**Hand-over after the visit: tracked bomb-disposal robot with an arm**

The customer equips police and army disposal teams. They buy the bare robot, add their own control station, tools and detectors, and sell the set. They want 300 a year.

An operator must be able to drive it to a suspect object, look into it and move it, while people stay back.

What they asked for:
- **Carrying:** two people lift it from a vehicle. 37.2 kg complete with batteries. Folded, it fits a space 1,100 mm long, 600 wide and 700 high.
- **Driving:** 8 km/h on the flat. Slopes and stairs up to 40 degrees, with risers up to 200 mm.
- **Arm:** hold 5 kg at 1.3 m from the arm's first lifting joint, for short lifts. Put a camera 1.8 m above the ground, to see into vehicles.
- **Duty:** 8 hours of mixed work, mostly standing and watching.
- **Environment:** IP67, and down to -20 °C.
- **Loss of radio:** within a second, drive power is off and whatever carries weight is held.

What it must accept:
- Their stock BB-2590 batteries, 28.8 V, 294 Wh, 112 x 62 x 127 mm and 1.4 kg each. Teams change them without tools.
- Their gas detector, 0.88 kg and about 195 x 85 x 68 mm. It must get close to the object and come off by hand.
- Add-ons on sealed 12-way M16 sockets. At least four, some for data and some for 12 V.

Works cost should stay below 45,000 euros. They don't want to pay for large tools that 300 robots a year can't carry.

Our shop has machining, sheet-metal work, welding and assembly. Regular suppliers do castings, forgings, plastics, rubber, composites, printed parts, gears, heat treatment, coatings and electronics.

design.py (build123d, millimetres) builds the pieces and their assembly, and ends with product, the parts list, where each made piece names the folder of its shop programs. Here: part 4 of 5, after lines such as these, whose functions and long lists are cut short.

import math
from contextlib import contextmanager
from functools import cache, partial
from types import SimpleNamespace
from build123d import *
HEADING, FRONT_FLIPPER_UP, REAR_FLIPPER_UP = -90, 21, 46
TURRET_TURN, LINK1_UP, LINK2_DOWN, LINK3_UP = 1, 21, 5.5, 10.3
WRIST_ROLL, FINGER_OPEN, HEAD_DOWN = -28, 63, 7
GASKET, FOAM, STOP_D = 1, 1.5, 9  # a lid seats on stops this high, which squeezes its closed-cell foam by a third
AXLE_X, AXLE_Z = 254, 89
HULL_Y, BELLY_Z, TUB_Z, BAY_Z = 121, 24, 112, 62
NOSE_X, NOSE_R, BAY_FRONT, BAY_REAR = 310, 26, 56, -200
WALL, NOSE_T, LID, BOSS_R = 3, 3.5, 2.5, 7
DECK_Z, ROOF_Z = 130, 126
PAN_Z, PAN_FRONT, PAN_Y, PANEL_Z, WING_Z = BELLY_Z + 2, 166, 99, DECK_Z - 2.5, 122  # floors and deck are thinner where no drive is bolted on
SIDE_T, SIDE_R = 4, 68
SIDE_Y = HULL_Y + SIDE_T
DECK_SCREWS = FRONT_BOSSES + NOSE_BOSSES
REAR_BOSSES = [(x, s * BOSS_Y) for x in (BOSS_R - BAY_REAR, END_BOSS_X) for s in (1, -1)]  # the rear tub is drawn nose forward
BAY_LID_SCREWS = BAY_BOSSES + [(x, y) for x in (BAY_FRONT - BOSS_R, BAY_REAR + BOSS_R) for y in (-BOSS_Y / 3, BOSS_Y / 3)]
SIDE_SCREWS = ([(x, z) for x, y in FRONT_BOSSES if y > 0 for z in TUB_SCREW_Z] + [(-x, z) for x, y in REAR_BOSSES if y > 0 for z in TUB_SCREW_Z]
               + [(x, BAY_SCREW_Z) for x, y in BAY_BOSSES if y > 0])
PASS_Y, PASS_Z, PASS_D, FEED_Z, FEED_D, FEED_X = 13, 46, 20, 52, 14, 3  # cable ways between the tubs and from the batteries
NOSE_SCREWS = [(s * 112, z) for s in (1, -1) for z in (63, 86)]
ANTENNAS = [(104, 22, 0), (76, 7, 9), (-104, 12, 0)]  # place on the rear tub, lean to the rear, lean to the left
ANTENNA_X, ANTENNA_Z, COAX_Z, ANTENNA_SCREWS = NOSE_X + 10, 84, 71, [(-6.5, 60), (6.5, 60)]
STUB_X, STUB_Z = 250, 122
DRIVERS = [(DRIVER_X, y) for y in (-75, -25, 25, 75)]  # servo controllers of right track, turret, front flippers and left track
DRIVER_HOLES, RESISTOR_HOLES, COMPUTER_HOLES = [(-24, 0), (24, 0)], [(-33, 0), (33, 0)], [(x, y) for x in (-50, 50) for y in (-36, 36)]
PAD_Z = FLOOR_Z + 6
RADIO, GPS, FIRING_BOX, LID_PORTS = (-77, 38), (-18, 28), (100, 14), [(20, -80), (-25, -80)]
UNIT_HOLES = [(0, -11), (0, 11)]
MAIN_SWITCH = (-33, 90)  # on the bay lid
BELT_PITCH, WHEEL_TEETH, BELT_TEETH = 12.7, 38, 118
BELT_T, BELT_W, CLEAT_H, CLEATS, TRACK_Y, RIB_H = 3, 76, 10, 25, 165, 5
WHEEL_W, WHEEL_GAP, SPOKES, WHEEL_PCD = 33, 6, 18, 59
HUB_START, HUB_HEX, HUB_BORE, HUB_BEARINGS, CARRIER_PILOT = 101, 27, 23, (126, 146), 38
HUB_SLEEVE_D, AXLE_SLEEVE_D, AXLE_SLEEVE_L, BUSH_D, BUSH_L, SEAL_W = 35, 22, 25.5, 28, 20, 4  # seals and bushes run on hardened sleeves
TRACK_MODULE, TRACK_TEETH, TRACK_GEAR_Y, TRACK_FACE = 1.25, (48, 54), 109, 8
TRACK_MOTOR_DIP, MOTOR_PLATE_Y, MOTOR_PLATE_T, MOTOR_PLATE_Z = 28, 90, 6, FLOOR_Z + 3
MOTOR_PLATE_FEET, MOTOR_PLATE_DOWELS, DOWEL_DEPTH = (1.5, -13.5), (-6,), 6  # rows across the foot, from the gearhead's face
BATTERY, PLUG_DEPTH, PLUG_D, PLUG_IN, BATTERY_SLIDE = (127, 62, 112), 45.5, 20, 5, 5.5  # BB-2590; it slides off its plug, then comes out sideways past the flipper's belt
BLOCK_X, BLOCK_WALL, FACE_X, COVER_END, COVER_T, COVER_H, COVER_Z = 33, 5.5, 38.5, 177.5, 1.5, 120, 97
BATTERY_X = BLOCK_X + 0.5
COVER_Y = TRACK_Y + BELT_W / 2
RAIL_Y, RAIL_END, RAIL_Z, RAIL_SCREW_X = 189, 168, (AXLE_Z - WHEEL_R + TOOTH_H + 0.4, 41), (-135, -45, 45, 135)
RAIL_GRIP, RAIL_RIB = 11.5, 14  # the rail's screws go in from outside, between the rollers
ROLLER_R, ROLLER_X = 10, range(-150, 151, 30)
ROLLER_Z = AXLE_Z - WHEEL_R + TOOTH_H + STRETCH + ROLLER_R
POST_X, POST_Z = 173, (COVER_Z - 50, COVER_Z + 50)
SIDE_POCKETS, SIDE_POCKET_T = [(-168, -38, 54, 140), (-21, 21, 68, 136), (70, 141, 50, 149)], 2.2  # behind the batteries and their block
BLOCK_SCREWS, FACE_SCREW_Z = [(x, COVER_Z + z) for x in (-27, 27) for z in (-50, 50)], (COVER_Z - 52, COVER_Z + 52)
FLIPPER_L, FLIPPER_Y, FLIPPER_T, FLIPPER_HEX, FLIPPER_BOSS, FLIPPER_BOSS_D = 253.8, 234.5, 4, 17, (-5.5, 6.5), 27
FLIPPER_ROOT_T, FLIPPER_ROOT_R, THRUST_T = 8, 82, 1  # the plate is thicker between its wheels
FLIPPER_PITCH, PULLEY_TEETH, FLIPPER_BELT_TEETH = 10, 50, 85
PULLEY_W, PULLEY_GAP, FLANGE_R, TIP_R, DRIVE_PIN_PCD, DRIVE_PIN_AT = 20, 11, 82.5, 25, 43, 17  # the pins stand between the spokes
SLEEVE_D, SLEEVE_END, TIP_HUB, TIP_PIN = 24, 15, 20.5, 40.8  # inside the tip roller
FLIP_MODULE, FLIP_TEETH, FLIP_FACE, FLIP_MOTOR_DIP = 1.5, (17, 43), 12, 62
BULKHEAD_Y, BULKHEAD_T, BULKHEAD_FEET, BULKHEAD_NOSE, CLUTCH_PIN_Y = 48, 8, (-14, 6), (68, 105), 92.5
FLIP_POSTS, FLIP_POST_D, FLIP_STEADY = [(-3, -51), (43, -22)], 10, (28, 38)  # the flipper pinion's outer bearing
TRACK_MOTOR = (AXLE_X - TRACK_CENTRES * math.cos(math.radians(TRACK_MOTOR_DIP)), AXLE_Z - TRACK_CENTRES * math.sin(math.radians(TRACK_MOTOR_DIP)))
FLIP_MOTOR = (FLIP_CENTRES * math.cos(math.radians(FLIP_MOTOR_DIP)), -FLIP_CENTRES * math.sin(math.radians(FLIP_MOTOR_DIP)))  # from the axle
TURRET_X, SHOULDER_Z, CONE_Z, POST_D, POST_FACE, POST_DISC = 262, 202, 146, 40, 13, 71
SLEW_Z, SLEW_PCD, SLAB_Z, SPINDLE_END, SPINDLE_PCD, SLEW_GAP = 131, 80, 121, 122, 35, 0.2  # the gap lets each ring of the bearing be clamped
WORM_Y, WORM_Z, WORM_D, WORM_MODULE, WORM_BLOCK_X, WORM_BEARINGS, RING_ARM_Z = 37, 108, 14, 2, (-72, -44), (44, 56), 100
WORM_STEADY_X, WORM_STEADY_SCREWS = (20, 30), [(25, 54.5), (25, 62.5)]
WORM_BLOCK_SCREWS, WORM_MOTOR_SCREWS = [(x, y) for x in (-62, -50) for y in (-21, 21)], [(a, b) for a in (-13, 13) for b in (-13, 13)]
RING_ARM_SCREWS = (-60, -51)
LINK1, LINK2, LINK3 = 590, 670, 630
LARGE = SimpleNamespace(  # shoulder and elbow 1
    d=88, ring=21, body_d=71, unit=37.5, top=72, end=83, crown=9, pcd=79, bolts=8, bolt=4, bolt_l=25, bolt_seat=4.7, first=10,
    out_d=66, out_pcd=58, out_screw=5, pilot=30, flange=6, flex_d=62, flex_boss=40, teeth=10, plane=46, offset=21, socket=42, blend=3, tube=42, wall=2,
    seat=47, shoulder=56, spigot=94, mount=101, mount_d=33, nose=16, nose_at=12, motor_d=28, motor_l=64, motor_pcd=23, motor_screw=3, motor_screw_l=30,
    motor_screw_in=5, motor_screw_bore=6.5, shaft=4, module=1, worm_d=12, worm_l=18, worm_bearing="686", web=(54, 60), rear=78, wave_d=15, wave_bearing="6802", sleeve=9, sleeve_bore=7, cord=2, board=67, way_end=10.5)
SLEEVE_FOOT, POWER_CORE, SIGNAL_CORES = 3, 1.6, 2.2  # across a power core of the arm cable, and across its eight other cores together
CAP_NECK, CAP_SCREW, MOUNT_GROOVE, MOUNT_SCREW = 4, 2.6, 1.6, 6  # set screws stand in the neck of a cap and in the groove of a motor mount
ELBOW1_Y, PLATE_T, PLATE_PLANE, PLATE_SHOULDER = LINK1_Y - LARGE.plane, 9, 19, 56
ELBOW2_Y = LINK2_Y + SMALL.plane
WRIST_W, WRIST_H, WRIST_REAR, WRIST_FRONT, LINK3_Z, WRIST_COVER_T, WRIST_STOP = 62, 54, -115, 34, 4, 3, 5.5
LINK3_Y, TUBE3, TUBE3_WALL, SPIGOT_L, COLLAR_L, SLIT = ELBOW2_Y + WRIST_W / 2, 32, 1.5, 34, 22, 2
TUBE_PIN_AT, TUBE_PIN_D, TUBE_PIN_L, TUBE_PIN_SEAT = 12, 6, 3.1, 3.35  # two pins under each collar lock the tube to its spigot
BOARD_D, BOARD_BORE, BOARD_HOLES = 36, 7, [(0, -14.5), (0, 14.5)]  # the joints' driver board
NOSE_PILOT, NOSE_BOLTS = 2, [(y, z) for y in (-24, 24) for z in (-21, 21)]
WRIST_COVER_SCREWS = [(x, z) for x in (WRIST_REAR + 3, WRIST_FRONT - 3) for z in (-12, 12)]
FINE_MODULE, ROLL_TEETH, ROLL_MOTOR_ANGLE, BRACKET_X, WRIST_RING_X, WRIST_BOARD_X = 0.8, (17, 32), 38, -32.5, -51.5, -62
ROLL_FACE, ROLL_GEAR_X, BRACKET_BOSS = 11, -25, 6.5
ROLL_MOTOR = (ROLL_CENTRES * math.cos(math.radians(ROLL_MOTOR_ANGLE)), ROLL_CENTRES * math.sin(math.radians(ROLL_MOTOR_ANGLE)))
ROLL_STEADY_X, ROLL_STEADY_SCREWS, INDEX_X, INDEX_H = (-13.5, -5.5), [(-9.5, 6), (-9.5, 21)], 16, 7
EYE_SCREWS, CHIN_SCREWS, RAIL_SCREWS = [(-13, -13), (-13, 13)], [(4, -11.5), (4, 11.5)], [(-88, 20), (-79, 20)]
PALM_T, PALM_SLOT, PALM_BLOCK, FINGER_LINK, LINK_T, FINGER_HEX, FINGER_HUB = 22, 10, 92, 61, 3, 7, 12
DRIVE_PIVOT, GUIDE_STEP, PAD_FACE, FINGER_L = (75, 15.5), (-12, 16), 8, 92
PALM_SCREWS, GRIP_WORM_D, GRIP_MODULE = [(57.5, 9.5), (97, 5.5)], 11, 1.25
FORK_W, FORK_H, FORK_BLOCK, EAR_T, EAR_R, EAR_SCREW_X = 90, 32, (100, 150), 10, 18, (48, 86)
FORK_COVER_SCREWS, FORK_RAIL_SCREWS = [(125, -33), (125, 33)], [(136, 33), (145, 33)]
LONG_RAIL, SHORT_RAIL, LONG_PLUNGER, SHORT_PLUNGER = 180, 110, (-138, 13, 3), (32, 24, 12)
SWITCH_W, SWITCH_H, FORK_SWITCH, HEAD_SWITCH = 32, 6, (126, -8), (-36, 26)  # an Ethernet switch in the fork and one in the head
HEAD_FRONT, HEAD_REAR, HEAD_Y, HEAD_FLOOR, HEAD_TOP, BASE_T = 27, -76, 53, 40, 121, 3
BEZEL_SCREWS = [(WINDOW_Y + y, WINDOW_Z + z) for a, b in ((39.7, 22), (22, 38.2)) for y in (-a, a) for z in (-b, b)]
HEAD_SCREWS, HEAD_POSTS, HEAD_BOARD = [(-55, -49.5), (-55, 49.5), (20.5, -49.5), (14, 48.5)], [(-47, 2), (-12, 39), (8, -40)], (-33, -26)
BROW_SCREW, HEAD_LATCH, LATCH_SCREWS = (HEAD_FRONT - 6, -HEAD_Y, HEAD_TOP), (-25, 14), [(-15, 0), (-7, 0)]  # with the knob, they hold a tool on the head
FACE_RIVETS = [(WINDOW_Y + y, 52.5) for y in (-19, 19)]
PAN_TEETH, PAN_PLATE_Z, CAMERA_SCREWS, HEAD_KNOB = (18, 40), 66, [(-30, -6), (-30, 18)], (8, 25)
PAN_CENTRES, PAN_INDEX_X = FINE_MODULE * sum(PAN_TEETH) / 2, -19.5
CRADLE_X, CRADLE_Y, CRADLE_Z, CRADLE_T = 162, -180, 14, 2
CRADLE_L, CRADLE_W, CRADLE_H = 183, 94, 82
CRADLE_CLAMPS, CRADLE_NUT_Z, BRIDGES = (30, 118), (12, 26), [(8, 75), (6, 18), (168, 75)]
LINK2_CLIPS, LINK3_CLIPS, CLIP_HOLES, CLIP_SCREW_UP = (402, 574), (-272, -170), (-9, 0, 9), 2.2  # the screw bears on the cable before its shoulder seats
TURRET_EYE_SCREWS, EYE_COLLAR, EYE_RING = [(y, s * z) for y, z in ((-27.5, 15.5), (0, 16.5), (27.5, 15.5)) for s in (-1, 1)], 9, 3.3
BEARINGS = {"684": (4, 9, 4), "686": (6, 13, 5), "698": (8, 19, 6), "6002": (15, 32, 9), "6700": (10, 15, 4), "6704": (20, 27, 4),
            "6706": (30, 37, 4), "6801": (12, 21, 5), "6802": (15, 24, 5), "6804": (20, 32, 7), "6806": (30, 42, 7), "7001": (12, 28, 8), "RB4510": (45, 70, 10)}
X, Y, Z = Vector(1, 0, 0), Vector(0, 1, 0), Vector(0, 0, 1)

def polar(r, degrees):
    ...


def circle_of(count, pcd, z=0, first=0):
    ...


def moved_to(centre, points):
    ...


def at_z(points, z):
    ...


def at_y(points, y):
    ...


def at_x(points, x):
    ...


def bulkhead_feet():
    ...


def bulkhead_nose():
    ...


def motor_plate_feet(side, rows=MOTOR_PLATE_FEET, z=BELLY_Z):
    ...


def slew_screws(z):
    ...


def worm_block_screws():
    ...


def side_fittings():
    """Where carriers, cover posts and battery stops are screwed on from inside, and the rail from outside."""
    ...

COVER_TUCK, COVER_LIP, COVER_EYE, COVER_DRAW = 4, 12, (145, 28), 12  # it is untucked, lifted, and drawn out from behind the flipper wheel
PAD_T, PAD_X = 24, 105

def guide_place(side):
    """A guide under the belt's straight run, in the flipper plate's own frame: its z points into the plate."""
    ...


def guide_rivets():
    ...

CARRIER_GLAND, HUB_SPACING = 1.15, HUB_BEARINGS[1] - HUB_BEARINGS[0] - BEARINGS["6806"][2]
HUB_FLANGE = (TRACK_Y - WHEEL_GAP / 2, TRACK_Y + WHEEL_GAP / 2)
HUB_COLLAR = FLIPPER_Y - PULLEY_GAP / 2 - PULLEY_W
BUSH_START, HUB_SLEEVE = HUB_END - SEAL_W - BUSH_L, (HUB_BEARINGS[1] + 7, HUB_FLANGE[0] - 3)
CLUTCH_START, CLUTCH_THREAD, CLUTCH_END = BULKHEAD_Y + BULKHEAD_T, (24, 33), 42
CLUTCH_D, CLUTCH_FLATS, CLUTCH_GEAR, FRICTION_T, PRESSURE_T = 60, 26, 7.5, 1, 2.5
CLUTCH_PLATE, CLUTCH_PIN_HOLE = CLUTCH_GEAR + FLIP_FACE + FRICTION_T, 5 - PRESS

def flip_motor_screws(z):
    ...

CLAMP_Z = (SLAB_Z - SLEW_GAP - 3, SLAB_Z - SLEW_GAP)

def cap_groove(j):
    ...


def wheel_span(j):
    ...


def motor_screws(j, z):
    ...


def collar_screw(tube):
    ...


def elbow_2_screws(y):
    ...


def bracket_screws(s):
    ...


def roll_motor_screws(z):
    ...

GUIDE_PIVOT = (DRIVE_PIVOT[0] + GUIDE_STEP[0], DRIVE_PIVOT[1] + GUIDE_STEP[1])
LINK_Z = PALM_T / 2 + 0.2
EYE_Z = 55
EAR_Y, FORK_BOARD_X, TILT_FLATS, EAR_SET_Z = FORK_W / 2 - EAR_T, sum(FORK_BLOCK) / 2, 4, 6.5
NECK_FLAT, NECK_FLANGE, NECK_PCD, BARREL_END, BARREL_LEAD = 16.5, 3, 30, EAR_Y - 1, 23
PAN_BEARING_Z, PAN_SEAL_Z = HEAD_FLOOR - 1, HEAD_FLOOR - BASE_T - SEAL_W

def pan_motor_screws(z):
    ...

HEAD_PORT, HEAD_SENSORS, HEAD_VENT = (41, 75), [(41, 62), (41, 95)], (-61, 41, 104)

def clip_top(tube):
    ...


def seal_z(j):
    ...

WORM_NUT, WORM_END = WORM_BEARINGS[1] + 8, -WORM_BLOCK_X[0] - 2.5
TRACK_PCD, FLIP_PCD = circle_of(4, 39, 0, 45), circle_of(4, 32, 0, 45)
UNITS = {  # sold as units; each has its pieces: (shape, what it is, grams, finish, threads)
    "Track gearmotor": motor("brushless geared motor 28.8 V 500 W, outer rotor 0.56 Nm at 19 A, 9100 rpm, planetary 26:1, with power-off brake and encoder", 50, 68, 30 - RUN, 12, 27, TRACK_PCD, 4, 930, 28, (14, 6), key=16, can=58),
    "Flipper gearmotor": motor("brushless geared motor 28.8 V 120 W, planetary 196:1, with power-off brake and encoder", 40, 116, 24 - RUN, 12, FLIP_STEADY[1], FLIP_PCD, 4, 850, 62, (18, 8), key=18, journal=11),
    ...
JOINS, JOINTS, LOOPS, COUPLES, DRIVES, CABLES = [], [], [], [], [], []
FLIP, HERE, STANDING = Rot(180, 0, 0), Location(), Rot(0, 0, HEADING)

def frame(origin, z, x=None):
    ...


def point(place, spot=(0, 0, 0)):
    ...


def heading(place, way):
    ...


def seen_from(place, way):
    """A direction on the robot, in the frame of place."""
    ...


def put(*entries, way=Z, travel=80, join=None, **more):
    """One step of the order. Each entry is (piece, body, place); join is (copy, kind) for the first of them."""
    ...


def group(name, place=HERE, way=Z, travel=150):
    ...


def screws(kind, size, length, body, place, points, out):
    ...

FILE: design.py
def bearing(name, place, outer_body, inner_body, housing, way=Z):
    outer, inner = put((f"Bearing {name} outer ring", outer_body, place), (f"Bearing {name} inner ring", inner_body, place), way=way, join=(housing, "press"))
    return inner


def drive_unit(name, body, shaft_body, place, turn=0, way=-Z):
    """A motor with its shaft, and the brake and encoder that come on it."""
    entries = [(name + end, *((shaft_body, place * Rot(0, 0, turn)) if end == " shaft" else (body, place))) for end in UNITS[name]]
    return put(*entries, way=way)[:2]


def hinge(name, on, moves, place, axis=Z, **more):
    JOINTS.append({"name": name, "type": "hinge", "on": on, "moves": moves, "at": point(place), "axis": heading(place, axis)} | more)


def couple(follows, drive, between, **how):
    COUPLES.append({"follows": follows, "drive": drive, "between": between} | how)


def drive(joint, by, rated, peak, speed, brake):
    DRIVES.append({"joint": joint, "by": by, "rated": rated, "peak": peak, "speed": speed, "brake": brake})


def set_pinion(piece, body, place, height, size, length, tip, way=Z):
    """tip: the x at which its set screw bears on the shaft."""
    gear, side = put((piece, body, place), way=way), math.copysign(1, tip)
    screws("Set", size, length, body, place, [(tip + side * length, 0, height)], X * side)
    return gear


def driver_board(body, place):
    board = put(("Driver board", body, place))
    screws("Cap", 2.5, 6, body, place, at_z(BOARD_HOLES, 1.6), Z)
    return board


def module(piece, centre, spots):
    place = Pos(*centre, PAD_Z)
    put((piece, "hull", place))
    screws("Cap", 3, 8 if piece != "Power board" else 6, "hull", place, at_z(spots, 3 if piece != "Power board" else 1.6), Z)


ENDS = {"front": HERE, "rear": Rot(0, 0, 180)}
SIDES = {"left": 1, "right": -1}
FLIPPER_UP = {"front": FRONT_FLIPPER_UP, "rear": REAR_FLIPPER_UP}
AXLES = {end: place * frame((AXLE_X, 0, AXLE_Z), -Y, X) for end, place in ENDS.items()}  # x away from the robot, y up


def corner(end, side):
    """On an axle, z outward."""
    return frame((AXLE_X if end == "front" else -AXLE_X, 0, AXLE_Z), Y * SIDES[side], X)


def wheel_turn(end, side):
    """A whole number of teeth in the main belt, such that the flipper wheel's teeth mesh with their belt too."""
    x, z = polar(1, FLIPPER_UP[end])
    along = seen_from(corner(end, side), Vector(x if end == "front" else -x, 0, z))
    off = lambda turn: abs(math.remainder(turn - math.degrees(math.atan2(along.Y, along.X)), 360 / PULLEY_TEETH))
    return min((360 * k / WHEEL_TEETH for k in range(WHEEL_TEETH // 2)), key=off)


def fit_track_motors(found):
    for centre in DRIVERS:
        module("Servo controller", centre, DRIVER_HOLES)
    for side, s in SIDES.items():
        place, body = frame((TRACK_MOTOR[0], s * MOTOR_PLATE_Y, TRACK_MOTOR[1]), Y * s, X * -s), f"{side} track pinion"
        gear_turn = math.remainder(wheel_turn("front", side) - 180 + s * TRACK_MOTOR_DIP, 360 / TRACK_TEETH[1])
        turn = (180 - TRACK_MOTOR_DIP if s > 0 else TRACK_MOTOR_DIP) + (180 - gear_turn * TRACK_TEETH[1]) / TRACK_TEETH[0]
        turn = math.remainder(turn + 90, 360 / TRACK_TEETH[0]) - 90  # the pinion's set screw looks up
        for spot in motor_plate_feet(s, MOTOR_PLATE_DOWELS, MOTOR_PLATE_Z - 3):
            put(("Dowel", "hull", Pos(*spot)), join=("Front tub-1", "press"))
        with group(f"{side} track motor"):
            put(("Motor plate", "hull", place))
            found[side, "motor"] = drive_unit("Track gearmotor", "hull", body, place, turn)
            screws("Button", 4, 12, "hull", place, at_z([p[:2] for p in TRACK_PCD], MOTOR_PLATE_T), Z)
            gear = place * Pos(0, 0, TRACK_GEAR_Y + TRACK_FACE - MOTOR_PLATE_Y) * Rot(0, 0, turn) * FLIP
            found[side, "pinion"] = set_pinion("Track pinion", body, gear, TRACK_FACE + 4, 4, 4, -6, -Z)
        screws("Button", 4, 14, "hull", HERE, motor_plate_feet(s), -Z)
        hinge(body, "hull", body, place, Z * s)


def fit_flipper_motor(end, found):
    body, place, tub = f"{end} flipper pinion", AXLES[end] * Pos(0, 0, BULKHEAD_Y), ENDS[end]
    shaft, turn = place * Pos(*FLIP_MOTOR) * Rot(0, 0, -FLIP_MOTOR_DIP), 180 + 180 / FLIP_TEETH[0]
    with group(f"{end} flipper motor"):
        wall = put(("Bulkhead", "hull", place))
        found[end, "bearing"] = bearing("6804", place * Pos(0, 0, 1), "hull", f"{end} flippers", wall)
        found[end, "encoder"] = put(("Axle encoder", "hull", place * Pos(0, 0, -6)), ("Axle encoder magnet", f"{end} flippers", place * Pos(0, 0, -5.5)), way=-Z, join=(wall, "glue"))[1]
        found[end, "motor"] = drive_unit("Flipper gearmotor", "hull", body, shaft, turn)
        screws("Button", 4, 14, "hull", place, flip_motor_screws(BULKHEAD_T), Z)
        gear = shaft * Pos(0, 0, BULKHEAD_T + CLUTCH_GEAR + FLIP_FACE) * Rot(0, 0, turn) * FLIP
        found[end, "pinion"] = set_pinion("Flipper pinion", body, gear, FLIP_FACE + 3.5, 4, 4, -6, -Z)
        support = put(("Flipper steady", "hull", place))
        put(("Flipper needle bearing", "hull", shaft * Pos(0, 0, FLIP_STEADY[0])), join=(support, "press"))
        screws("Button", 5, 16, "hull", place, at_z(FLIP_POSTS, FLIP_STEADY[1]), Z)
    screws("Button", 4, 10, "hull", tub, bulkhead_feet(), -Z)
    screws("Countersunk", 4, 10, "hull", tub, bulkhead_nose(), X)
    hinge(body, "hull", body, shaft)


def side_place(side):
    return frame((0, SIDES[side] * HULL_Y, 0), Y * SIDES[side], X * -SIDES[side])


def fit_side(side, found):
    inside = side_place(side)
    outside, (carriers, posts, stops, _) = inside * Pos(0, 0, SIDE_T), side_fittings()
    with group(f"{side} side", inside):
        plate = put((f"{side.capitalize()} side plate", "hull", inside))
        for end in ENDS:
            place, wheel = corner(end, side), f"{side} {end} wheel"
            carrier = put(("Bearing carrier", "hull", place))
            rings = [bearing("6806", place * Pos(0, 0, HUB_BEARINGS[0]), "hull", wheel, carrier)]
            put(("Bearing spacer", "hull", place * Pos(0, 0, HUB_BEARINGS[0] + 7)))
            put(("Inner spacer", wheel, place * Pos(0, 0, HUB_BEARINGS[0] + 7)))
            found[side, end, "rings"] = rings + [bearing("6806", place * Pos(0, 0, HUB_BEARINGS[1]), "hull", wheel, carrier)]
            put(("Hub seal", "hull", place * Pos(0, 0, HUB_BEARINGS[1] + 7.5)), join=(carrier, "press"))
            put(("Carrier O-ring", "hull", place * Pos(0, 0, HULL_Y + CARRIER_GLAND / 2)), way=-Z, travel=10)
        screws("Countersunk", 4, 10, "hull", inside, at_z(carriers, 0), -Z)
        lay_gasket("Block gasket", outside)
        with group(f"{side} battery block", outside):
            put(("Battery block", "hull", outside))
            for s in (1, -1):
                socket = outside * frame((s * BLOCK_X, COVER_Z, PLUG_DEPTH), -X * s, Z)
                put(("Battery plug", "hull", socket), way=-Z, travel=20)
                put(("Port nut", "hull", socket * Pos(0, 0, BLOCK_WALL)), way=[Z * 10, -X * 60])
        screws("Countersunk", 4, 16, "hull", inside, at_z(BLOCK_SCREWS, 0), -Z)
        put(*[("Cover post", "hull", outside * Pos(*p)) for p in posts])
        put(*[("Battery stop", "hull", outside * Pos(*p)) for p in stops])
        screws("Countersunk", 3, 10, "hull", inside, at_z(posts + stops, 0), -Z)
        for s in (1, -1):
            put(("Battery pad", "hull", outside * Pos(s * PAD_X, COVER_Z, -SIDE_POCKET_T)), join=(plate, "glue"))
    screws("Button", 4, 10, "hull", HERE, at_y(SIDE_SCREWS, SIDES[side] * SIDE_Y), Y * SIDES[side])
    put(("Feed seal", "hull", frame((0, SIDES[side] * (HULL_Y - WALL), FEED_Z), Y * -SIDES[side], X)), travel=15, join=("Bay tub-1", "press"))


def fit_rail(side):
    outside, spots = side_place(side) * Pos(0, 0, SIDE_T), side_fittings()[-1]
    with group(f"{side} rail", outside):
        put(("Skid rail", "hull", outside))
        # Each roller turns on its shoulder screw; they are listed with the hull
        put(*[("Road roller", "hull", outside * Pos(x, ROLLER_Z, RAIL_Y - SIDE_Y + 0.2)) for x in ROLLER_X])
        put(*[("Roller screw", "hull", outside * Pos(x, ROLLER_Z, RAIL_Y - SIDE_Y)) for x in ROLLER_X], travel=25)
    put(*[("Rail washer", "hull", outside * Pos(*p, RAIL_GRIP)) for p in spots])
    screws("Cap", 4, 16, "hull", outside, at_z(spots, RAIL_GRIP + 0.8), Z)


def fit_wheel_half(side, end, place, found):
    body = f"{side} {end} wheel"
    found.setdefault((side, end, "wheel"), []).append(put(("Wheel half", body, place), travel=100))
    screws("Button", 4, 8, body, place, circle_of(3, WHEEL_PCD, 3), Z)


def fit_wheel(side, end, found):
    """The hub, with the inner half of its wheel."""
    body, s = f"{side} {end} wheel", SIDES[side]
    turn = wheel_turn(end, side)
    place = corner(end, side) * Rot(0, 0, turn)
    at = lambda z: place * Pos(0, 0, z)
    with group(body, place):
        hub = put(("Wheel hub", body, place))
        put(("Hub sleeve", body, at(HUB_SLEEVE[0])), way=-Z, join=(hub, "glue"))
        fit_wheel_half(side, end, at(HUB_FLANGE[0]) * FLIP * Rot(0, 0, 180), found)
        put(("Axle bush", body, at(BUSH_START)), join=(hub, "press"))
        put(("Axle seal", body, at(BUSH_START + BUSH_L)), join=(hub, "press"))
        for p in circle_of(6, DRIVE_PIN_PCD, HUB_COLLAR - 7, -DRIVE_PIN_AT):
            put(("Drive pin", body, place * Pos(*p)), join=(hub, "press"))
    JOINS.extend([inner, hub, "press"] for inner in found[side, end, "rings"])
    top, collar_z = TRACK_GEAR_Y + TRACK_FACE, TRACK_GEAR_Y - (8 if end == "front" else 0)
    over_hub = lambda spot, far_side: [Z * (HUB_START - 0.5 - far_side), seen_from(spot, Z * 80)]  # down into the tub, then on to the hub's end
    put(("Hub spacer", body, at(top)), way=over_hub(place, HUB_BEARINGS[0]))
    if end == "front":
        found[side, "gear"] = put(("Track gear", body, at(TRACK_GEAR_Y)), way=over_hub(place, top))
    collar_at = at(collar_z) * Rot(0, 0, (180 if s > 0 else 0) - 60 * round(turn / 60))
    put(("Hub collar", body, collar_at), way=over_hub(collar_at, collar_z + 8))
    screws("Set", 4, 6, body, collar_at, [(0, HUB_HEX / 2 + 6, 4)], Y)
    hinge(f"{side} track" if end == "front" else body, "hull", body, at(TRACK_Y), Z * s)


def close_wheel(side, end, found):
    """The outer half slides in under the track, and the driven flipper wheel on to its pins."""
    place = corner(end, side) * Rot(0, 0, wheel_turn(end, side))
    fit_wheel_half(side, end, place * Pos(0, 0, HUB_FLANGE[1]), found)
    found[side, end, "pulley"] = put(("Flipper wheel", f"{side} {end} wheel", place * Pos(0, 0, HUB_COLLAR + PULLEY_W) * FLIP), way=-Z)


def fit_belt(kind, name, body, place):
    """It is spread to its running length and slid on sideways, while only the inner halves of its wheels are there: it crosses no flange, and its rib no wheel."""
    with group(f"{name} belt", place):
        strap = put((f"{kind} belt", body, place))
        put((f"{kind} cord", body, place), in_place="wound", join=(strap, "overmould"))
    return strap


def fit_tip_roller(body, place):
    half = put(("Tip roller", body, place))
    put(("Washer", body, place * Pos(0, 0, TIP_HUB)), travel=10)
    screws("Button", 5, 8, body, place, [(0, 0, TIP_HUB + 1)], Z)
    return half


def fit_flippers(end, found):
    body, up = f"{end} flippers", FLIPPER_UP[end]
    fit_flipper_motor(end, found)
    axle = AXLES[end] * Rot(0, 0, up + 60)
    clutch = axle * Pos(0, 0, CLUTCH_START)
    with group(f"{end} clutch", AXLES[end], [Vector(*polar(8, 180 - FLIP_MOTOR_DIP)), Y * 90]):
        put(("Clutch hub", body, clutch))
        put(("Friction ring", body, clutch * Pos(0, 0, CLUTCH_GEAR - FRICTION_T)))
        # The gear turns on its hub when the clutch slips; it is listed with the axle
        gear = put(("Flipper gear", body, AXLES[end] * Pos(0, 0, CLUTCH_START + CLUTCH_GEAR) * Rot(0, 0, -FLIP_MOTOR_DIP)))
        put(("Friction ring", body, clutch * Pos(0, 0, CLUTCH_GEAR + FLIP_FACE)))
        put(("Pressure plate", body, clutch * Pos(0, 0, CLUTCH_PLATE)))
        put(("Disc spring", body, clutch * Pos(0, 0, CLUTCH_PLATE + PRESSURE_T)))
        put(("Clutch nut", body, clutch * Pos(0, 0, CLUTCH_PLATE + PRESSURE_T + 3)))
    shaft = put(("Flipper axle", body, axle), travel=520)
    JOINS.extend([[found[end, "bearing"], shaft, "glue"], [found[end, "encoder"], shaft, "glue"]])
    put(("Clutch pin", body, axle * frame((-13, 0, CLUTCH_PIN_Y), X)), join=(shaft, "press"))
    hinge(body, "hull", body, AXLES[end] * Pos(0, 0, BULKHEAD_Y + 4.5))
    couple(f"{end} flipper pinion", body, [found[end, "pinion"], gear], ratio=-FLIP_TEETH[1] / FLIP_TEETH[0])
    drive(body, found[end, "motor"], 40, 80, 60, True)
    for side, s in SIDES.items():
        name, near = f"{side} {end}", (s < 0) == (end == "front")
        place = AXLES[end] * Rot(0, 0, up) * (HERE if near else FLIP) * Pos(0, 0, FLIPPER_Y)
        tip = place * Pos(FLIPPER_L, 0, 0)
        put(("Axle sleeve", body, place * Pos(0, 0, BUSH_START - FLIPPER_Y)), join=(shaft, "glue"))
        with group(f"{name} flipper", place):
            plate = put(("Flipper plate", body, place))
            put(("Thrust ring", body, place * Pos(0, 0, -FLIPPER_ROOT_T / 2 - THRUST_T)), way=-Z)
            for edge in (1, -1):
                put(("Belt guide", body, place * guide_place(edge)), way=-Z)
            put(*[("Guide rivet", body, place * Pos(p + Z * 4.3)) for p in guide_rivets()], travel=15)
            sleeve = put(("Tip sleeve", body, tip), join=(plate, "press"))
            seats = [tip * turn * Pos(0, 0, SLEEVE_END - BEARINGS["698"][2]) for turn in (FLIP, HERE)]
            pin = put(("Roller pin", f"{name} tip", tip), join=(bearing("698", seats[0], body, f"{name} tip", sleeve), "press"))
            JOINS.append([bearing("698", seats[1], body, f"{name} tip", sleeve), pin, "press"])
            inner_roller = fit_tip_roller(f"{name} tip", tip * FLIP)
        strap = fit_belt("Flipper", name, body, place)
        outer_roller = fit_tip_roller(f"{name} tip", tip)
        put(("Axle spacer", body, place * Pos(0, 0, FLIPPER_BOSS[1])))
        with group(f"{name} idler", place):
            idler = put(("Flipper wheel", f"{name} idler", place * Pos(0, 0, PULLEY_GAP / 2)))
            bearing("6002", place * Pos(0, 0, PULLEY_GAP / 2 + 2), f"{name} idler", body, idler)
        cap = place * Pos(0, 0, PULLEY_GAP / 2 + 11)
        put(("Axle cap", body, cap))
        screws("Button", 6, 16, body, cap, [(0, 0, 4)], Z)
        hinge(f"{name} tip", body, f"{name} tip", tip, Z * s)
        hinge(f"{name} idler", body, f"{name} idler", place * Pos(0, 0, 12), Z * s)
        couple(f"{name} tip", f"{side} track" if end == "front" else f"{name} wheel", [inner_roller, found[side, end, "pulley"]], belt=strap)
        couple(f"{name} idler", f"{name} tip", [idler, outer_roller], belt=strap)


def fit_batteries(side):
    outside, depth = side_place(side) * Pos(0, 0, SIDE_T), COVER_Y - SIDE_Y - COVER_T
    face = outside * Pos(0, 0, depth + COVER_T + 0.2)
    put(("Block face", "hull", face))
    screws("Button", 3, 10, "hull", face, [(0, z, COVER_T) for z in FACE_SCREW_Z], Z)
    for turn in (0, 180):
        place = outside * Pos(0, COVER_Z, depth) * Rot(0, 0, turn)
        put(("Battery", "hull", place * Pos(BATTERY_X + BATTERY[0] / 2, 0, -BATTERY[1])), way=[X * BATTERY_SLIDE, Z * 80])
        with group(f"{side} cover {turn}", place, [X * (COVER_TUCK + 0.5), Z * 5, -X * (COVER_TUCK + 0.5 + COVER_DRAW), Z * 80]):
            cover = put(("Battery cover", "hull", place))
            for s in (1, -1):
                put(("Battery shim", "hull", place * frame((PAD_X, s * (COVER_H / 2 - COVER_T), -6), Y * -s, X)), travel=20, join=(cover, "glue"))
            put(("Battery buffer", "hull", place * Pos(BATTERY_X + BATTERY[0], 0, 0) * FLIP), travel=20, join=(cover, "glue"))
        put(*[("Cover screw", "hull", place * Pos(POST_X, z - COVER_Z, COVER_T)) for z in POST_Z], travel=15)


def lay_gasket(piece, place, **more):
    put((piece, "hull", place * Pos(0, 0, (GASKET - FOAM) / 2)), **more)


def fit_lids():
    lid, tail = Pos(0, 0, BAY_Z + GASKET), ENDS["rear"]
    lay_gasket("Bay gasket", Pos(0, 0, BAY_Z), travel=120)
    with group("bay lid"):
        put(("Bay lid", "hull", lid))
        for piece, centre in (("Radio", RADIO), ("GPS receiver", GPS)):
            put((piece, "hull", lid * Pos(*centre, LID)))
            screws("Button", 4, 10, "hull", lid, at_z(moved_to(centre, UNIT_HOLES), 0), -Z)
        put(*[("Payload port", "hull", lid * Pos(*p, LID)) for p in LID_PORTS])
        put(("Main switch", "hull", lid * Pos(*MAIN_SWITCH, LID)))
        put(*[("Port nut", "hull", lid * Pos(*p) * FLIP) for p in LID_PORTS + [MAIN_SWITCH]])
    screws("Button", 4, 10, "hull", lid, at_z(BAY_LID_SCREWS, LID), Z)
    lay_gasket("Rear gasket", tail * Pos(0, 0, TUB_Z))
    put(("Rear lid", "hull", tail))
    screws("Cap", 4, 12, "hull", tail, at_z(REAR_BOSSES, TUB_Z + GASKET + 4), Z)
    put(("Stub antenna", "hull", tail * Pos(STUB_X, 0, STUB_Z)))
    for y, back, aside in ANTENNAS:
        place, base = tail * Pos(NOSE_X, y), tail * Pos(ANTENNA_X, y, ANTENNA_Z)
        put(("Coax seal", "hull", place * frame((-4, 0, COAX_Z), X)), travel=15, join=("Rear tub-1", "press"))
        put(("Antenna block", "hull", place), way=X)
        screws("Cap", 3, 14, "hull", place, at_x(ANTENNA_SCREWS, 8), X)
        # A whip is leant by hand on its friction swivel; it is listed with the hull
        put(("Antenna base", "hull", base), ("Antenna whip", "hull", base * Pos(0, 0, 10) * Rot(aside, back, 0)))
    nose = frame((NOSE_X, 0, 0), X, Y)
    put(("Nose plate", "hull", nose))
    screws("Button", 4, 8, "hull", nose, at_z(NOSE_SCREWS, 2), Z)

def worm_drive(j, size, body, rotor_body, place):
    """Motor, mount and worm, built on the bench; place's z runs along the worm, away from the wheel."""
    mount = put((f"{size} motor mount", body, place))
    inner = bearing(j.worm_bearing, place * Pos(0, 0, j.nose_at), body, rotor_body, mount, -Z)
    unit = drive_unit(f"{size} arm motor", body, rotor_body, place * Pos(0, 0, j.mount) * FLIP)
    screws("Cap", j.motor_screw, j.motor_screw_l, body, place, motor_screws(j, j.mount + j.motor_screw_in - j.motor_screw_l), -Z)
    spiral = put((f"{size} worm", rotor_body, place), way=-Z, travel=100, join=(unit[1], "glue"))
    JOINS.append([spiral, inner, "press"])
    hinge(rotor_body, body, rotor_body, place * Pos(0, 0, j.nose_at + 2))
    return unit, spiral


TURRET = Pos(TURRET_X, 0, 0) * Rot(0, 0, TURRET_TURN)
ARM1 = TURRET * Pos(0, 0, SHOULDER_Z) * Rot(0, LINK1_UP, 0)
ARM2 = ARM1 * Pos(-LINK1, 0, 0) * Rot(0, LINK2_DOWN - LINK1_UP, 0)
ARM3 = ARM2 * Pos(LINK2, 0, 0) * Rot(0, LINK3_UP - LINK2_DOWN, 0)
WRIST = ARM3 * Pos(0, LINK3_Y, LINK3_Z)
HAND = WRIST * Rot(WRIST_ROLL, 0, 0)
FORK = WRIST * Pos(-LINK3, 0, 0)
HEAD = FORK * Rot(0, HEAD_DOWN - LINK3_UP, 0)
CRADLE = ARM2 * Pos(CRADLE_X, CRADLE_Y, CRADLE_Z)
DRUMS = {"shoulder": ARM1 * frame((0, -POST_FACE, 0), -Y, -X), "elbow 1": ARM1 * frame((-LINK1, ELBOW1_Y, 0), Y, X), "elbow 2": ARM2 * frame((LINK2, ELBOW2_Y, 0), -Y, -X)}
ELBOW_PLATE, ALONG_X = ARM2 * frame((0, ELBOW1_Y, 0), -Y, X), frame((0, 0, 0), X, Y)
LONG_RAIL_AT, SHORT_RAIL_AT = WRIST * Pos(*RAIL_SCREWS[0], WRIST_H / 2), FORK * Pos(*FORK_RAIL_SCREWS[0], FORK_H / 2)
TURRET_WORM = frame((TURRET_X, WORM_Y, WORM_Z), -X, Z)
WRIST_BOARD = WRIST * frame((WRIST_BOARD_X, 7.5 - WRIST_W / 2, 0), Y, Z)
TURRET_EYE = TURRET * Pos(0, POST_D / 2 + EYE_COLLAR + 31, SHOULDER_Z)


def fit_deck():
    centre = Pos(TURRET_X, 0, 0)
    lay_gasket("Deck gasket", Pos(0, 0, TUB_Z))
    with group("deck"):
        deck = put(("Deck", "hull", HERE))
        put(("Firing circuit", "hull", Pos(*FIRING_BOX, DECK_Z)))
        screws("Button", 4, 10, "hull", HERE, at_z(moved_to(FIRING_BOX, UNIT_HOLES), PANEL_Z), -Z)
        inner = bearing("RB4510", centre * Pos(0, 0, SLEW_Z), "hull", "turret", deck, -Z)
        put(("Slew clamp", "hull", centre), way=-Z)
        screws("Countersunk", 3, 10, "hull", HERE, slew_screws(CLAMP_Z[0]), -Z)
        put(("Turret seal", "hull", centre * Pos(0, 0, CONE_Z - 4)), join=(deck, "press"))
        post = put(("Turret post", "turret", TURRET), join=(inner, "press"))
        wheel = put(("Turret worm wheel", "turret", TURRET), way=-Z)
        screws("Cap", 3, 16, "turret", TURRET, circle_of(12, SPINDLE_PCD, SPINDLE_END - 8), -Z)
        with group("turret drive", way=[Y * 4.5, -Z * 60]):
            block, along = put(("Worm block", "hull", centre)), lambda z: TURRET_WORM * Pos(0, 0, z)
            # The first bearing is pressed on the bare worm by its inner ring, then into the block by its outer ring, with a tube over the worm
            with group("worm shaft", TURRET_WORM, -Z):
                spiral = put(("Turret worm", "turret worm", TURRET_WORM))
                rings = [bearing("7001", along(WORM_BEARINGS[0]), "hull", "turret worm", block)]
            # The second is pressed by both rings at once, with the block and the worm's tail each on an anvil
            rings.append(bearing("7001", along(WORM_BEARINGS[1]), "hull", "turret worm", block))
            put(("Worm nut", "turret worm", along(WORM_NUT)), travel=20)
            unit = drive_unit("Turret gearmotor", "hull", "turret worm", along(-WORM_BLOCK_X[0]) * FLIP)
            screws("Cap", 3, 8, "hull", along(-WORM_BLOCK_X[0]), at_z(WORM_MOTOR_SCREWS, 3), Z)
            JOINS.extend([[rings[0], spiral, "press"], [rings[1], spiral, "press"], [spiral, unit[1], "glue"]])
            with group("worm steady", way=X, travel=30):
                support = put(("Worm steady", "hull", centre))
                put(("Worm needle bearing", "hull", along(-WORM_STEADY_X[1])), way=-Z, join=(support, "press"))
        screws("Countersunk", 4, 12, "hull", HERE, worm_block_screws(), Z)
        screws("Cap", 3, 16, "hull", centre, at_z(WORM_STEADY_SCREWS, TUB_Z + GASKET - 10), -Z)
        low = centre * Pos(0, 0, RING_ARM_Z)
        stator, rotor = put(("Turret slip ring", "hull", low), ("Turret slip ring rotor", "turret", low), way=-Z)
        JOINS.append([rotor, post, "glue"])
        put(("Slip ring arm", "hull", low), way=-Z, join=(stator, "glue"))
        screws("Button", 3, 8, "hull", low, [(x, 0, 0) for x in RING_ARM_SCREWS], -Z)
    screws("Cap", 4, 12, "hull", HERE, at_z(DECK_SCREWS, TUB_Z + GASKET + 4), Z)
    hinge("turret", "hull", "turret", TURRET * Pos(0, 0, SLEW_Z + 5))
    hinge("turret worm", "hull", "turret worm", along(WORM_BEARINGS[0] + 4))
    couple("turret worm", "turret", [spiral, wheel], ratio=30, unit=True)
    drive("turret", unit, 40, 60, 30, True)


def arm_joint(name, j, size, body, output_body, output_place, rating):
    """A drum with all that is in it: motor, worm stage, strain wave gear, encoder and driver."""
    place, wave_body, rotor_body = DRUMS[name], f"{name} wave", f"{name} rotor"
    at = lambda z: place * Pos(0, 0, z)
    housing = put((f"{size} drum", body, place))
    inner = bearing(j.wave_bearing, at(j.web[0]), body, wave_body, housing, -Z)
    with group(f"{name} gear", place, -Z):
        _, flex, wave = put((f"{size} circular spline", body, place), (f"{size} flexspline", output_body, output_place), (f"{size} wave generator", wave_body, place))
        put(("Reducer O-ring" if j is LARGE else "Small reducer O-ring", body, at(seal_z(j))))
        shaft = put((f"{size} wave shaft", wave_body, place), join=(wave, "glue"))
        wheel = put((f"{size} worm wheel", wave_body, at(wheel_span(j)[0])), join=(shaft, "glue"))
        sleeve = put((f"{size} cable sleeve", output_body, at(SLEEVE_FOOT)), join=(flex, "glue"))
    screws("Cap", j.bolt, j.bolt_l, body, place, circle_of(j.bolts, j.pcd, j.bolt_seat, j.first), -Z)
    magnet = put((f"{size} encoder", body, at(j.web[1])), (f"{size} encoder magnet", output_body, at(j.web[1] + 1)), join=(housing, "glue"))[1]
    JOINS.extend([[inner, shaft, "press"], [magnet, sleeve, "glue"]])
    board = driver_board(body, at(j.board))
    put(("Board grommet", body, at(j.board + 1.6)), travel=15, join=(board, "press"))
    with group(f"{name} cap", place):
        put((f"{size} drum cap", body, place))
        put((f"{size} O-ring", body, at(sum(cap_groove(j)) / 2)), way=-Z)
    for s in (1, -1):
        screws("Set", 2.5, 4, body, place, [(0, s * (j.rear / 2 + 3.2), j.top - CAP_SCREW)], Y * s)
    along = place * frame((0, j.offset, j.plane), X, Z)
    with group(f"{name} motor", along):
        unit, spiral = worm_drive(j, size, body, rotor_body, along)
    screws("Set", 2.5, 4, body, along, [(MOUNT_GROOVE - j.mount_d / 2 - 4, 0, j.spigot - MOUNT_SCREW)], -X)
    if j is LARGE:
        put(("Drum bumper", body, place * frame((0, 1 - j.d / 2, j.plane), -Y, X)), join=(housing, "glue"))
    hinge(wave_body, body, wave_body, at(j.web[0] + 2))
    couple(wave_body, name, [wave, flex], ratio=-160 if j is LARGE else -100, unit=True)
    couple(rotor_body, wave_body, [spiral, wheel], ratio=10 if j is LARGE else 14, unit=True)
    drive(name, unit, *rating, True)
    return housing


def clamp_screw(body, place, tube):
    screws("Cap", 4, 16, body, place, [collar_screw(tube)], Y)


def tube_pins(body, end, diameter, **more):
    for out in (Y, -Y):
        put(("Tube pin", body, end * frame(out * (diameter / 2 - TUBE_PIN_SEAT) + Z * (TUBE_PIN_AT - 1), out)), travel=10, **more)


def fit_tube(number, place, diameter, length, host, extra=()):
    """A link's tube is pinned on its first spigot; then its collars slide on from the free end. It lies along place's z, with its slits and the collars' lugs toward x.
    Gives the tube, and the far collar with its place."""
    body, near, far = f"link {number}", place * Pos(0, 0, 1), place * Pos(0, 0, length - 1) * FLIP
    tube = put((f"Link {number} tube", body, place), travel=160, join=(host, "clamp"))
    tube_pins(body, near, diameter)
    for piece, spot in ((f"Link {number} collar", near), *extra):
        put((piece, body, spot), travel=length + 20, join=(tube, "clamp"))
        clamp_screw(body, spot, diameter)
    return tube, put((f"Link {number} collar", body, far), way=-Z, travel=40, join=(tube, "clamp")), far


def close_tube(number, tube, band, far, diameter, host):
    """The far collar, still loose, is pushed back along the tube while its two pins go in."""
    tube_pins(f"link {number}", far, diameter, aside={band: heading(far, Z * 16)})
    clamp_screw(f"link {number}", far, diameter)
    JOINS.append([tube, host, "clamp"])


def fit_clips(number, place, xs, diameter, tube):
    body = f"link {number}"
    for x in xs:
        spot = place * frame((x, 0, 0), -X, -Y)
        clip = put((f"Link {number} clip", body, spot), way=Y)
        put(("Insert", body, spot * frame((0, clip_top(diameter), 0), Y)), travel=10, join=(clip, "press"))
        band = put((f"Link {number} hose clamp", body, spot), in_place="threaded", join=(tube, "clamp"))
        JOINS.append([band, clip, "clamp"])
        put(("Hose clamp worm", body, spot * frame((diameter / 2 + 4.3, 4, 0), Y)), travel=20, join=(band, "crimp"))
        put(("Clip thumb screw", body, spot * frame((0, clip_top(diameter) + CLIP_SCREW_UP, 0), Y)), travel=15)


def fit_cradle():
    half = CRADLE_W / 2
    with group("cradle", CRADLE, -Y):
        tray = put(("Cradle", "link 2", CRADLE))
        for x in CRADLE_CLAMPS:
            for z in CRADLE_NUT_Z:
                put(("Clinch nut", "link 2", CRADLE * frame((x, half - CRADLE_T, z), -Y)), travel=10, join=(tray, "press"))
        put(("Gas detector", "link 2", CRADLE), way=-X, travel=220)
        put(*[("Cradle bridge", "link 2", CRADLE * Pos(x, 0, z)) for x, z in BRIDGES[::2]])
        put(("Cradle bridge", "link 2", CRADLE * Pos(*at_y(BRIDGES, 0)[1])), way=-X)
        screws("Button", 4, 10, "link 2", CRADLE, at_y(BRIDGES[::2], half), Y)
        put(("Cradle thumb screw", "link 2", CRADLE * frame(at_y(BRIDGES, half)[1], Y)), travel=20)  # the low bridge comes out without a tool
        screws("Button", 4, 10, "link 2", CRADLE, at_y(BRIDGES[2:], -half), -Y)
        put(*[("Cradle thumb screw", "link 2", CRADLE * frame(p, -Y)) for p in at_y(BRIDGES[:2], -half)], travel=20)
        put(("Cradle knob", "link 2", CRADLE * Pos(BRIDGES[2][0], 0, 86) * Rot(0, 0, 30)), travel=30)


def fit_wrist():
    housing = put(("Wrist housing", "link 3", WRIST), way=Y)
    screws("Cap", 3, 8, "link 3", WRIST, elbow_2_screws(3 - WRIST_W / 2), Y)
    put(("Driver board", "link 3", WRIST_BOARD))
    put(*[("Standoff", "link 3", WRIST_BOARD * Pos(*p, 1.6)) for p in BOARD_HOLES], travel=12)
    driver_board("link 3", WRIST_BOARD * Pos(0, 0, 11.6))
    bracket, axis, hand = WRIST * ALONG_X * Pos(0, 0, BRACKET_X), WRIST * ALONG_X, HAND * ALONG_X
    shaft, turn = bracket * Pos(*ROLL_MOTOR) * Rot(0, 0, ROLL_MOTOR_ANGLE + 90), 90 + 180 / ROLL_TEETH[0]
    with group("roll motor", WRIST, Y):
        plate = put(("Roll bracket", "link 3", bracket))
        unit = drive_unit("Roll gearmotor", "link 3", "roll pinion", shaft, turn)
        screws("Cap", 2, 6, "link 3", bracket, roll_motor_screws(2.8), Z)
        small = put(("Roll pinion", "roll pinion", shaft * Pos(0, 0, ROLL_GEAR_X - BRACKET_X) * Rot(0, 0, turn)), join=(unit[1], "glue"))
        rotor = put(("Slip ring", "link 3", axis * Pos(0, 0, WRIST_RING_X)), ("Slip ring rotor", "wrist", axis * Pos(0, 0, WRIST_RING_X)), way=-Z, join=(plate, "glue"))[1]
        with group("roll steady", WRIST, X, 20):
            support = put(("Roll steady", "link 3", WRIST))
            put(("Roll bush", "link 3", axis * Pos(*ROLL_MOTOR, ROLL_STEADY_X[0])), join=(support, "press"))
    for s in (1, -1):
        screws("Countersunk", 2.5, 8, "link 3", WRIST, bracket_screws(s), Z * s)
    screws("Countersunk", 3, 8, "link 3", WRIST, at_z(ROLL_STEADY_SCREWS, WRIST_H / 2), Z)
    put(("Index switch", "link 3", WRIST * Pos(INDEX_X, 0, 3 - WRIST_H / 2)), way=[Z * 5, Y * 60], join=(housing, "glue"))
    front = axis * Pos(0, 0, WRIST_FRONT)
    with group("roll spindle", axis):
        nose = put(("Wrist nose", "link 3", front))
        rings = [bearing("6706", front * Pos(0, 0, z), "link 3", "wrist", nose, -Z) for z in (2, -2)]
        put(("Roll seal", "link 3", front * Pos(0, 0, 13)), join=(nose, "press"))
        spindle = put(("Roll spindle", "wrist", hand))
        put(("Roll collar", "wrist", hand * Pos(0, 0, WRIST_FRONT - 8)), way=-Z, join=(spindle, "glue"))
        put(("Index magnet", "wrist", hand * frame((12.8, 0, INDEX_X), X)), travel=10, join=(spindle, "glue"))
        grip = drive_unit("Grip gearmotor", "wrist", "grip worm", hand * Pos(0, 0, 49))
        screws("Cap", 2, 5, "wrist", hand, circle_of(2, 17, 50.8), Z)
        # The rear bearing is pressed on the bare gear by its inner ring; a tube round it then presses the gear into the spindle
        with group("roll gear", axis, -Z):
            big = put(("Roll gear", "wrist", axis * Pos(0, 0, ROLL_GEAR_X) * Rot(0, 0, ROLL_MOTOR_ANGLE)), join=(spindle, "press"))
            journal = bracket * Pos(0, 0, BRACKET_BOSS - BEARINGS["6801"][2])
            tail = put(("Bearing 6801 outer ring", "link 3", journal), ("Bearing 6801 inner ring", "wrist", journal), way=-Z)[1]
    JOINS.extend([[rings[0], spindle, "press"], [rings[1], spindle, "press"], [tail, big, "press"], [rotor, big, "glue"]])
    screws("Cap", 3, 8, "link 3", front, at_z(NOSE_BOLTS, 3), Z)
    cover = WRIST * frame((0, WRIST_W / 2 - WRIST_COVER_T, 0), Y, X)
    put(("Wrist gasket", "link 3", cover * Pos(0, 0, -GASKET)), join=("Wrist housing-1", "glue"))
    put(("Wrist cover", "link 3", cover))
    screws("Button", 2.5, 8, "link 3", cover, at_z(WRIST_COVER_SCREWS, WRIST_COVER_T), Z)
    hinge("wrist roll", "link 3", "wrist", front * Pos(0, 0, 2))
    hinge("roll pinion", "link 3", "roll pinion", shaft)
    couple("roll pinion", "wrist roll", [small, big], ratio=-ROLL_TEETH[1] / ROLL_TEETH[0])
    drive("wrist roll", unit, 8, 10, 88, True)
    fit_gripper(grip)


def fit_gripper(unit):
    upper = HAND * frame((0, 0, 0), -Y, X)
    halves = {"upper": upper, "lower": upper * FLIP}
    spiral = put(("Grip worm", "grip worm", HAND * ALONG_X), join=(unit[1], "glue"))
    tip = HAND * ALONG_X * Pos(0, 0, PALM_BLOCK)
    put(("Thrust bearing washer", "grip worm", tip * Pos(0, 0, -4.5)), ("Thrust bearing", "wrist", tip * Pos(0, 0, -3)), travel=15)
    put(("Palm half", "wrist", halves["lower"]))
    wheels = {}
    for name, place in halves.items():
        wheels[name] = put(("Grip worm wheel", f"{name} drive links", place * Pos(*DRIVE_PIVOT) * Rot(0, 0, FINGER_OPEN)), way=Z if name == "upper" else -Z)
    put(("Palm half", "wrist", upper))
    for place in halves.values():
        screws("Cap", 3, 18, "wrist", place, at_z(PALM_SCREWS, PALM_T / 2 - 3.2), Z)
    for name, place in halves.items():
        driven, guided, finger = f"{name} drive links", f"{name} guide links", f"{name} finger"
        swings = {driven: place * Pos(*DRIVE_PIVOT) * Rot(0, 0, FINGER_OPEN), guided: place * Pos(*GUIDE_PIVOT) * Rot(0, 0, FINGER_OPEN)}
        root = place * Pos(*DRIVE_PIVOT) * Pos(*polar(FINGER_LINK, FINGER_OPEN))
        put(("Finger shaft", driven, swings[driven]), travel=30)
        put(("Finger pin", guided, swings[guided]), travel=30)
        with group(finger, place, X):
            blade = put(("Finger", finger, root))
            put(("Finger pad", finger, root), way=-Y, join=(blade, "glue"))
            put(*[("Finger pin", body, swing * Pos(FINGER_LINK, 0, 0)) for body, swing in swings.items()], travel=30)
        for body, swing in swings.items():
            for turn in (HERE, FLIP):
                link = swing * turn * Pos(0, 0, LINK_Z)
                put(("Drive link" if body == driven else "Guide link", body, link), travel=10)
                if body == driven:
                    put(("Link washer", body, link * Pos(0, 0, LINK_T)), travel=10)
                screws("Button", 4, 10, body, link, [(0, 0, LINK_T + (body == driven)), (FINGER_LINK, 0, LINK_T)], Z)
        hinge("grip" if name == "upper" else driven, "wrist", driven, swings[driven], **({"range": [GRIP_SHUT, 90 - FINGER_OPEN]} if name == "upper" else {}))
        hinge(guided, "wrist", guided, swings[guided])
        hinge(finger, driven, finger, root)
        LOOPS.append({"between": [finger, guided], "at": point(root, (*GUIDE_STEP, 0)), "axis": heading(place, Z)})
    hinge("grip worm", "wrist", "grip worm", HAND * ALONG_X * Pos(0, 0, 48))
    couple("grip worm", "grip", [spiral, wheels["upper"]], ratio=16, unit=True)
    couple("lower drive links", "grip worm", [wheels["lower"], spiral], ratio=1 / 16, unit=True)
    drive("grip", unit, 13, 15, 30, False)


GRIP_SHUT = math.ceil(math.degrees(math.asin((PAD_FACE - DRIVE_PIVOT[1]) / FINGER_LINK)) - FINGER_OPEN)
BARREL = HEAD * frame((0, 0, 0), Y, Z)


def fit_head():
    up = lambda z: HEAD * Pos(0, 0, z)
    barrel = put(("Tilt barrel", "neck", BARREL))
    tilt = drive_unit("Tilt gearmotor", "neck", "link 3", BARREL * Pos(0, 0, 3 - BARREL_END) * FLIP, 90 + HEAD_DOWN - LINK3_UP)
    screws("Cap", 2, 8, "neck", BARREL, circle_of(2, 13.5, -EAR_Y - 1), -Z)
    put(("Barrel seal", "neck", BARREL * frame((0, 14, BARREL_LEAD), Y)), travel=10, join=(barrel, "press"))
    plug = put(("Barrel plug", "neck", BARREL), join=(barrel, "press"))
    neck = put(("Neck", "neck", HEAD))
    screws("Cap", 3, 10, "neck", HEAD, circle_of(4, NECK_PCD, NECK_FLAT + NECK_FLANGE, 45), Z)
    with group("head base", HEAD):
        base = put(("Head base", "head", HEAD))
        rings = [bearing("6804", up(PAN_BEARING_Z + z), "head", "neck", base) for z in (0, 7)]
        put(("Pan seal", "head", up(PAN_SEAL_Z)), way=-Z, join=(base, "press"))
        driver_board("head", HEAD * Pos(*HEAD_BOARD, HEAD_FLOOR + 4.5))
        put(("Ethernet switch", "head", HEAD * Pos(*HEAD_SWITCH, HEAD_FLOOR)), join=(base, "glue"))
    JOINS.extend([inner, neck, "press"] for inner in rings)
    put(("Pan washer", "neck", up(PAN_BEARING_Z + 14)))
    big = set_pinion("Pan gear", "neck", up(PAN_BEARING_Z + 15) * Rot(0, 0, 90), 8, 3, 4, 10)
    put(("Index magnet", "neck", HEAD * frame((0, -11.8, PAN_BEARING_Z + 23), -Y)), travel=10, join=(big, "glue"))
    plate_at, turn = up(PAN_PLATE_Z), 90 + 180 / PAN_TEETH[0]
    shaft = plate_at * Pos(0, -PAN_CENTRES, 2) * FLIP
    with group("pan motor", HEAD):
        plate = put(("Pan plate", "head", plate_at))
        pan = drive_unit("Pan gearmotor", "head", "pan pinion", shaft, -turn)
        screws("Cap", 2, 5, "head", plate_at, pan_motor_screws(0), -Z)
        gear = HEAD * Pos(0, -PAN_CENTRES, PAN_BEARING_Z + 15) * Rot(0, 0, turn)
        small = put(("Pan pinion", "pan pinion", gear), way=-Z)
        screws("Set", 2, 3, "pan pinion", gear, [(4, 0, 7.25)], X)
        put(("Index switch", "head", plate_at * Pos(PAN_INDEX_X, 0, 0) * FLIP), travel=20, join=(plate, "glue"))
        put(("Zoom camera", "head", HEAD))
        screws("Button", 3, 6, "head", plate_at, at_z(CAMERA_SCREWS, 0), -Z)
        stator, rotor = put(("Slip ring", "neck", up(45)), ("Slip ring rotor", "head", up(45)), way=-Z)
    JOINS.extend([[stator, neck, "glue"], [rotor, plate, "glue"]])
    screws("Button", 3, 8, "head", plate_at, at_z(HEAD_POSTS, 2), Z)
    face = lambda x: HEAD * ALONG_X * Pos(0, 0, x)
    with group("head shell", HEAD):
        shell = put(("Head shell", "head", HEAD))
        panel_ = put(("Head face", "head", face(HEAD_FRONT - 6)), join=(shell, "glue"))
        put(*[("Face rivet", "head", face(HEAD_FRONT - 4.5) * Pos(*p)) for p in FACE_RIVETS], travel=15)
        put(("LED array", "head", face(HEAD_FRONT - 4.5)), join=(panel_, "glue"))
        put(("Head window", "head", face(HEAD_FRONT - 2.3)), join=(shell, "glue"))
        put(("Head bezel", "head", face(HEAD_FRONT)))
        screws("Cap", 2, 5, "head", face(HEAD_FRONT), at_z(BEZEL_SCREWS, 2), Z)
        put(("Payload port", "head", HEAD * frame((HEAD_REAR, *HEAD_PORT), -X)))
        put(("Head vent", "head", HEAD * frame(HEAD_VENT, -X)))
        put(("Head knob", "head", HEAD * Pos(*HEAD_KNOB, HEAD_TOP) * Rot(0, 0, 45)))
        latch = HEAD * Pos(*HEAD_LATCH, HEAD_TOP)
        put(("Head latch", "head", latch))
        screws("Button", 2.5, 4, "head", latch, at_z(LATCH_SCREWS, 1), Z)
        screws("Cap", 3, 6, "head", HEAD, [BROW_SCREW], -Y)
    screws("Countersunk", 2.5, 8, "head", HEAD, at_z(HEAD_SCREWS, HEAD_FLOOR - BASE_T), -Z)
    for piece, spot in zip(("Range finder", "Audio capsule"), HEAD_SENSORS):
        put((piece, "head", face(HEAD_FRONT - 8) * Pos(*spot)), join=(shell, "glue"))
    for s, journal in ((-1, barrel), (1, plug)):
        ear = FORK * frame((0, s * EAR_Y, 0), Y * s, X)
        with group(f"fork ear {s}", ear):
            cheek = put(("Fork ear", "link 3", ear))
            JOINS.append([bearing("6704", ear, "link 3", "neck", cheek, -Z), journal, "press"])
        if s < 0:
            screws("Set", 2.5, 8, "link 3", ear, [(-TILT_FLATS / 2 - 8, 0, EAR_SET_Z)], -X)
    with group("fork", FORK, X):
        fork = put(("Fork", "link 3", FORK))
        driver_board("link 3", FORK * Pos(FORK_BOARD_X, 0, FORK_H / 2 - 7.5) * FLIP)
        cover = FORK * Pos(0, 0, -FORK_H / 2) * FLIP
        with group("fork cover", cover, Z, 30):
            lid = put(("Fork cover", "link 3", cover))
            put(("Ethernet switch", "link 3", FORK * Pos(*FORK_SWITCH, -FORK_H / 2)), join=(lid, "glue"))
        screws("Button", 2.5, 6, "link 3", cover, at_z(FORK_COVER_SCREWS, 1.5), Z)
    for s in (1, -1):
        screws("Cap", 4, 12, "link 3", FORK, [(x, s * (FORK_W / 2 - 4.2), 0) for x in EAR_SCREW_X], Y * s)
    hinge("head tilt", "link 3", "neck", FORK, Y, range=[-185, 35], after={"elbow 2": 40})
    hinge("head pan", "neck", "head", up(PAN_BEARING_Z + 7))
    hinge("pan pinion", "head", "pan pinion", shaft)
    couple("pan pinion", "head pan", [small, big], ratio=-PAN_TEETH[1] / PAN_TEETH[0])
    drive("head tilt", tilt, 2, 3, 60, True)
    drive("head pan", pan, 1, 1.5, 90, False)
    return fork


def fit_wrist_payloads():
    top = WRIST_H / 2
    with group("gripper camera", WRIST):
        case = put(("Gripper eye", "link 3", WRIST))
        put(("Gripper camera", "link 3", WRIST * ALONG_X * Pos(0, EYE_Z, -33)), way=-Z, join=(case, "glue"))
    screws("Button", 3, 8, "link 3", WRIST, at_z(EYE_SCREWS, top + 4), Z)
    with group("chin camera", WRIST, -Z, 20):
        case = put(("Chin eye", "link 3", WRIST))
        put(("Chin camera", "link 3", WRIST * ALONG_X * Pos(0, -top - 11, 31)), join=(case, "glue"))
    screws("Cap", 2.5, 20, "link 3", WRIST, at_z(CHIN_SCREWS, -top - 17), -Z)
    with group("long rail", WRIST):
        put(("Long tool rail", "link 3", LONG_RAIL_AT))
        put(("Ring plunger", "link 3", LONG_RAIL_AT * frame(LONG_PLUNGER, -Y, X) * Rot(0, 0, -25)), travel=20)
    screws("Button", 3, 8, "link 3", WRIST, at_z(RAIL_SCREWS, top + 4), Z)
    with group("short rail", FORK):
        rail = put(("Short tool rail", "link 3", SHORT_RAIL_AT))
        put(("Ring plunger", "link 3", SHORT_RAIL_AT * Pos(*SHORT_PLUNGER) * Rot(0, 0, 45)), travel=20)
        put(("Junction block", "link 3", SHORT_RAIL_AT * Pos(SHORT_RAIL - 25, 24, -19)), way=-Z, join=(rail, "glue"))
    screws("Button", 3, 8, "link 3", FORK, at_z(FORK_RAIL_SCREWS, FORK_H / 2 + 4), Z)
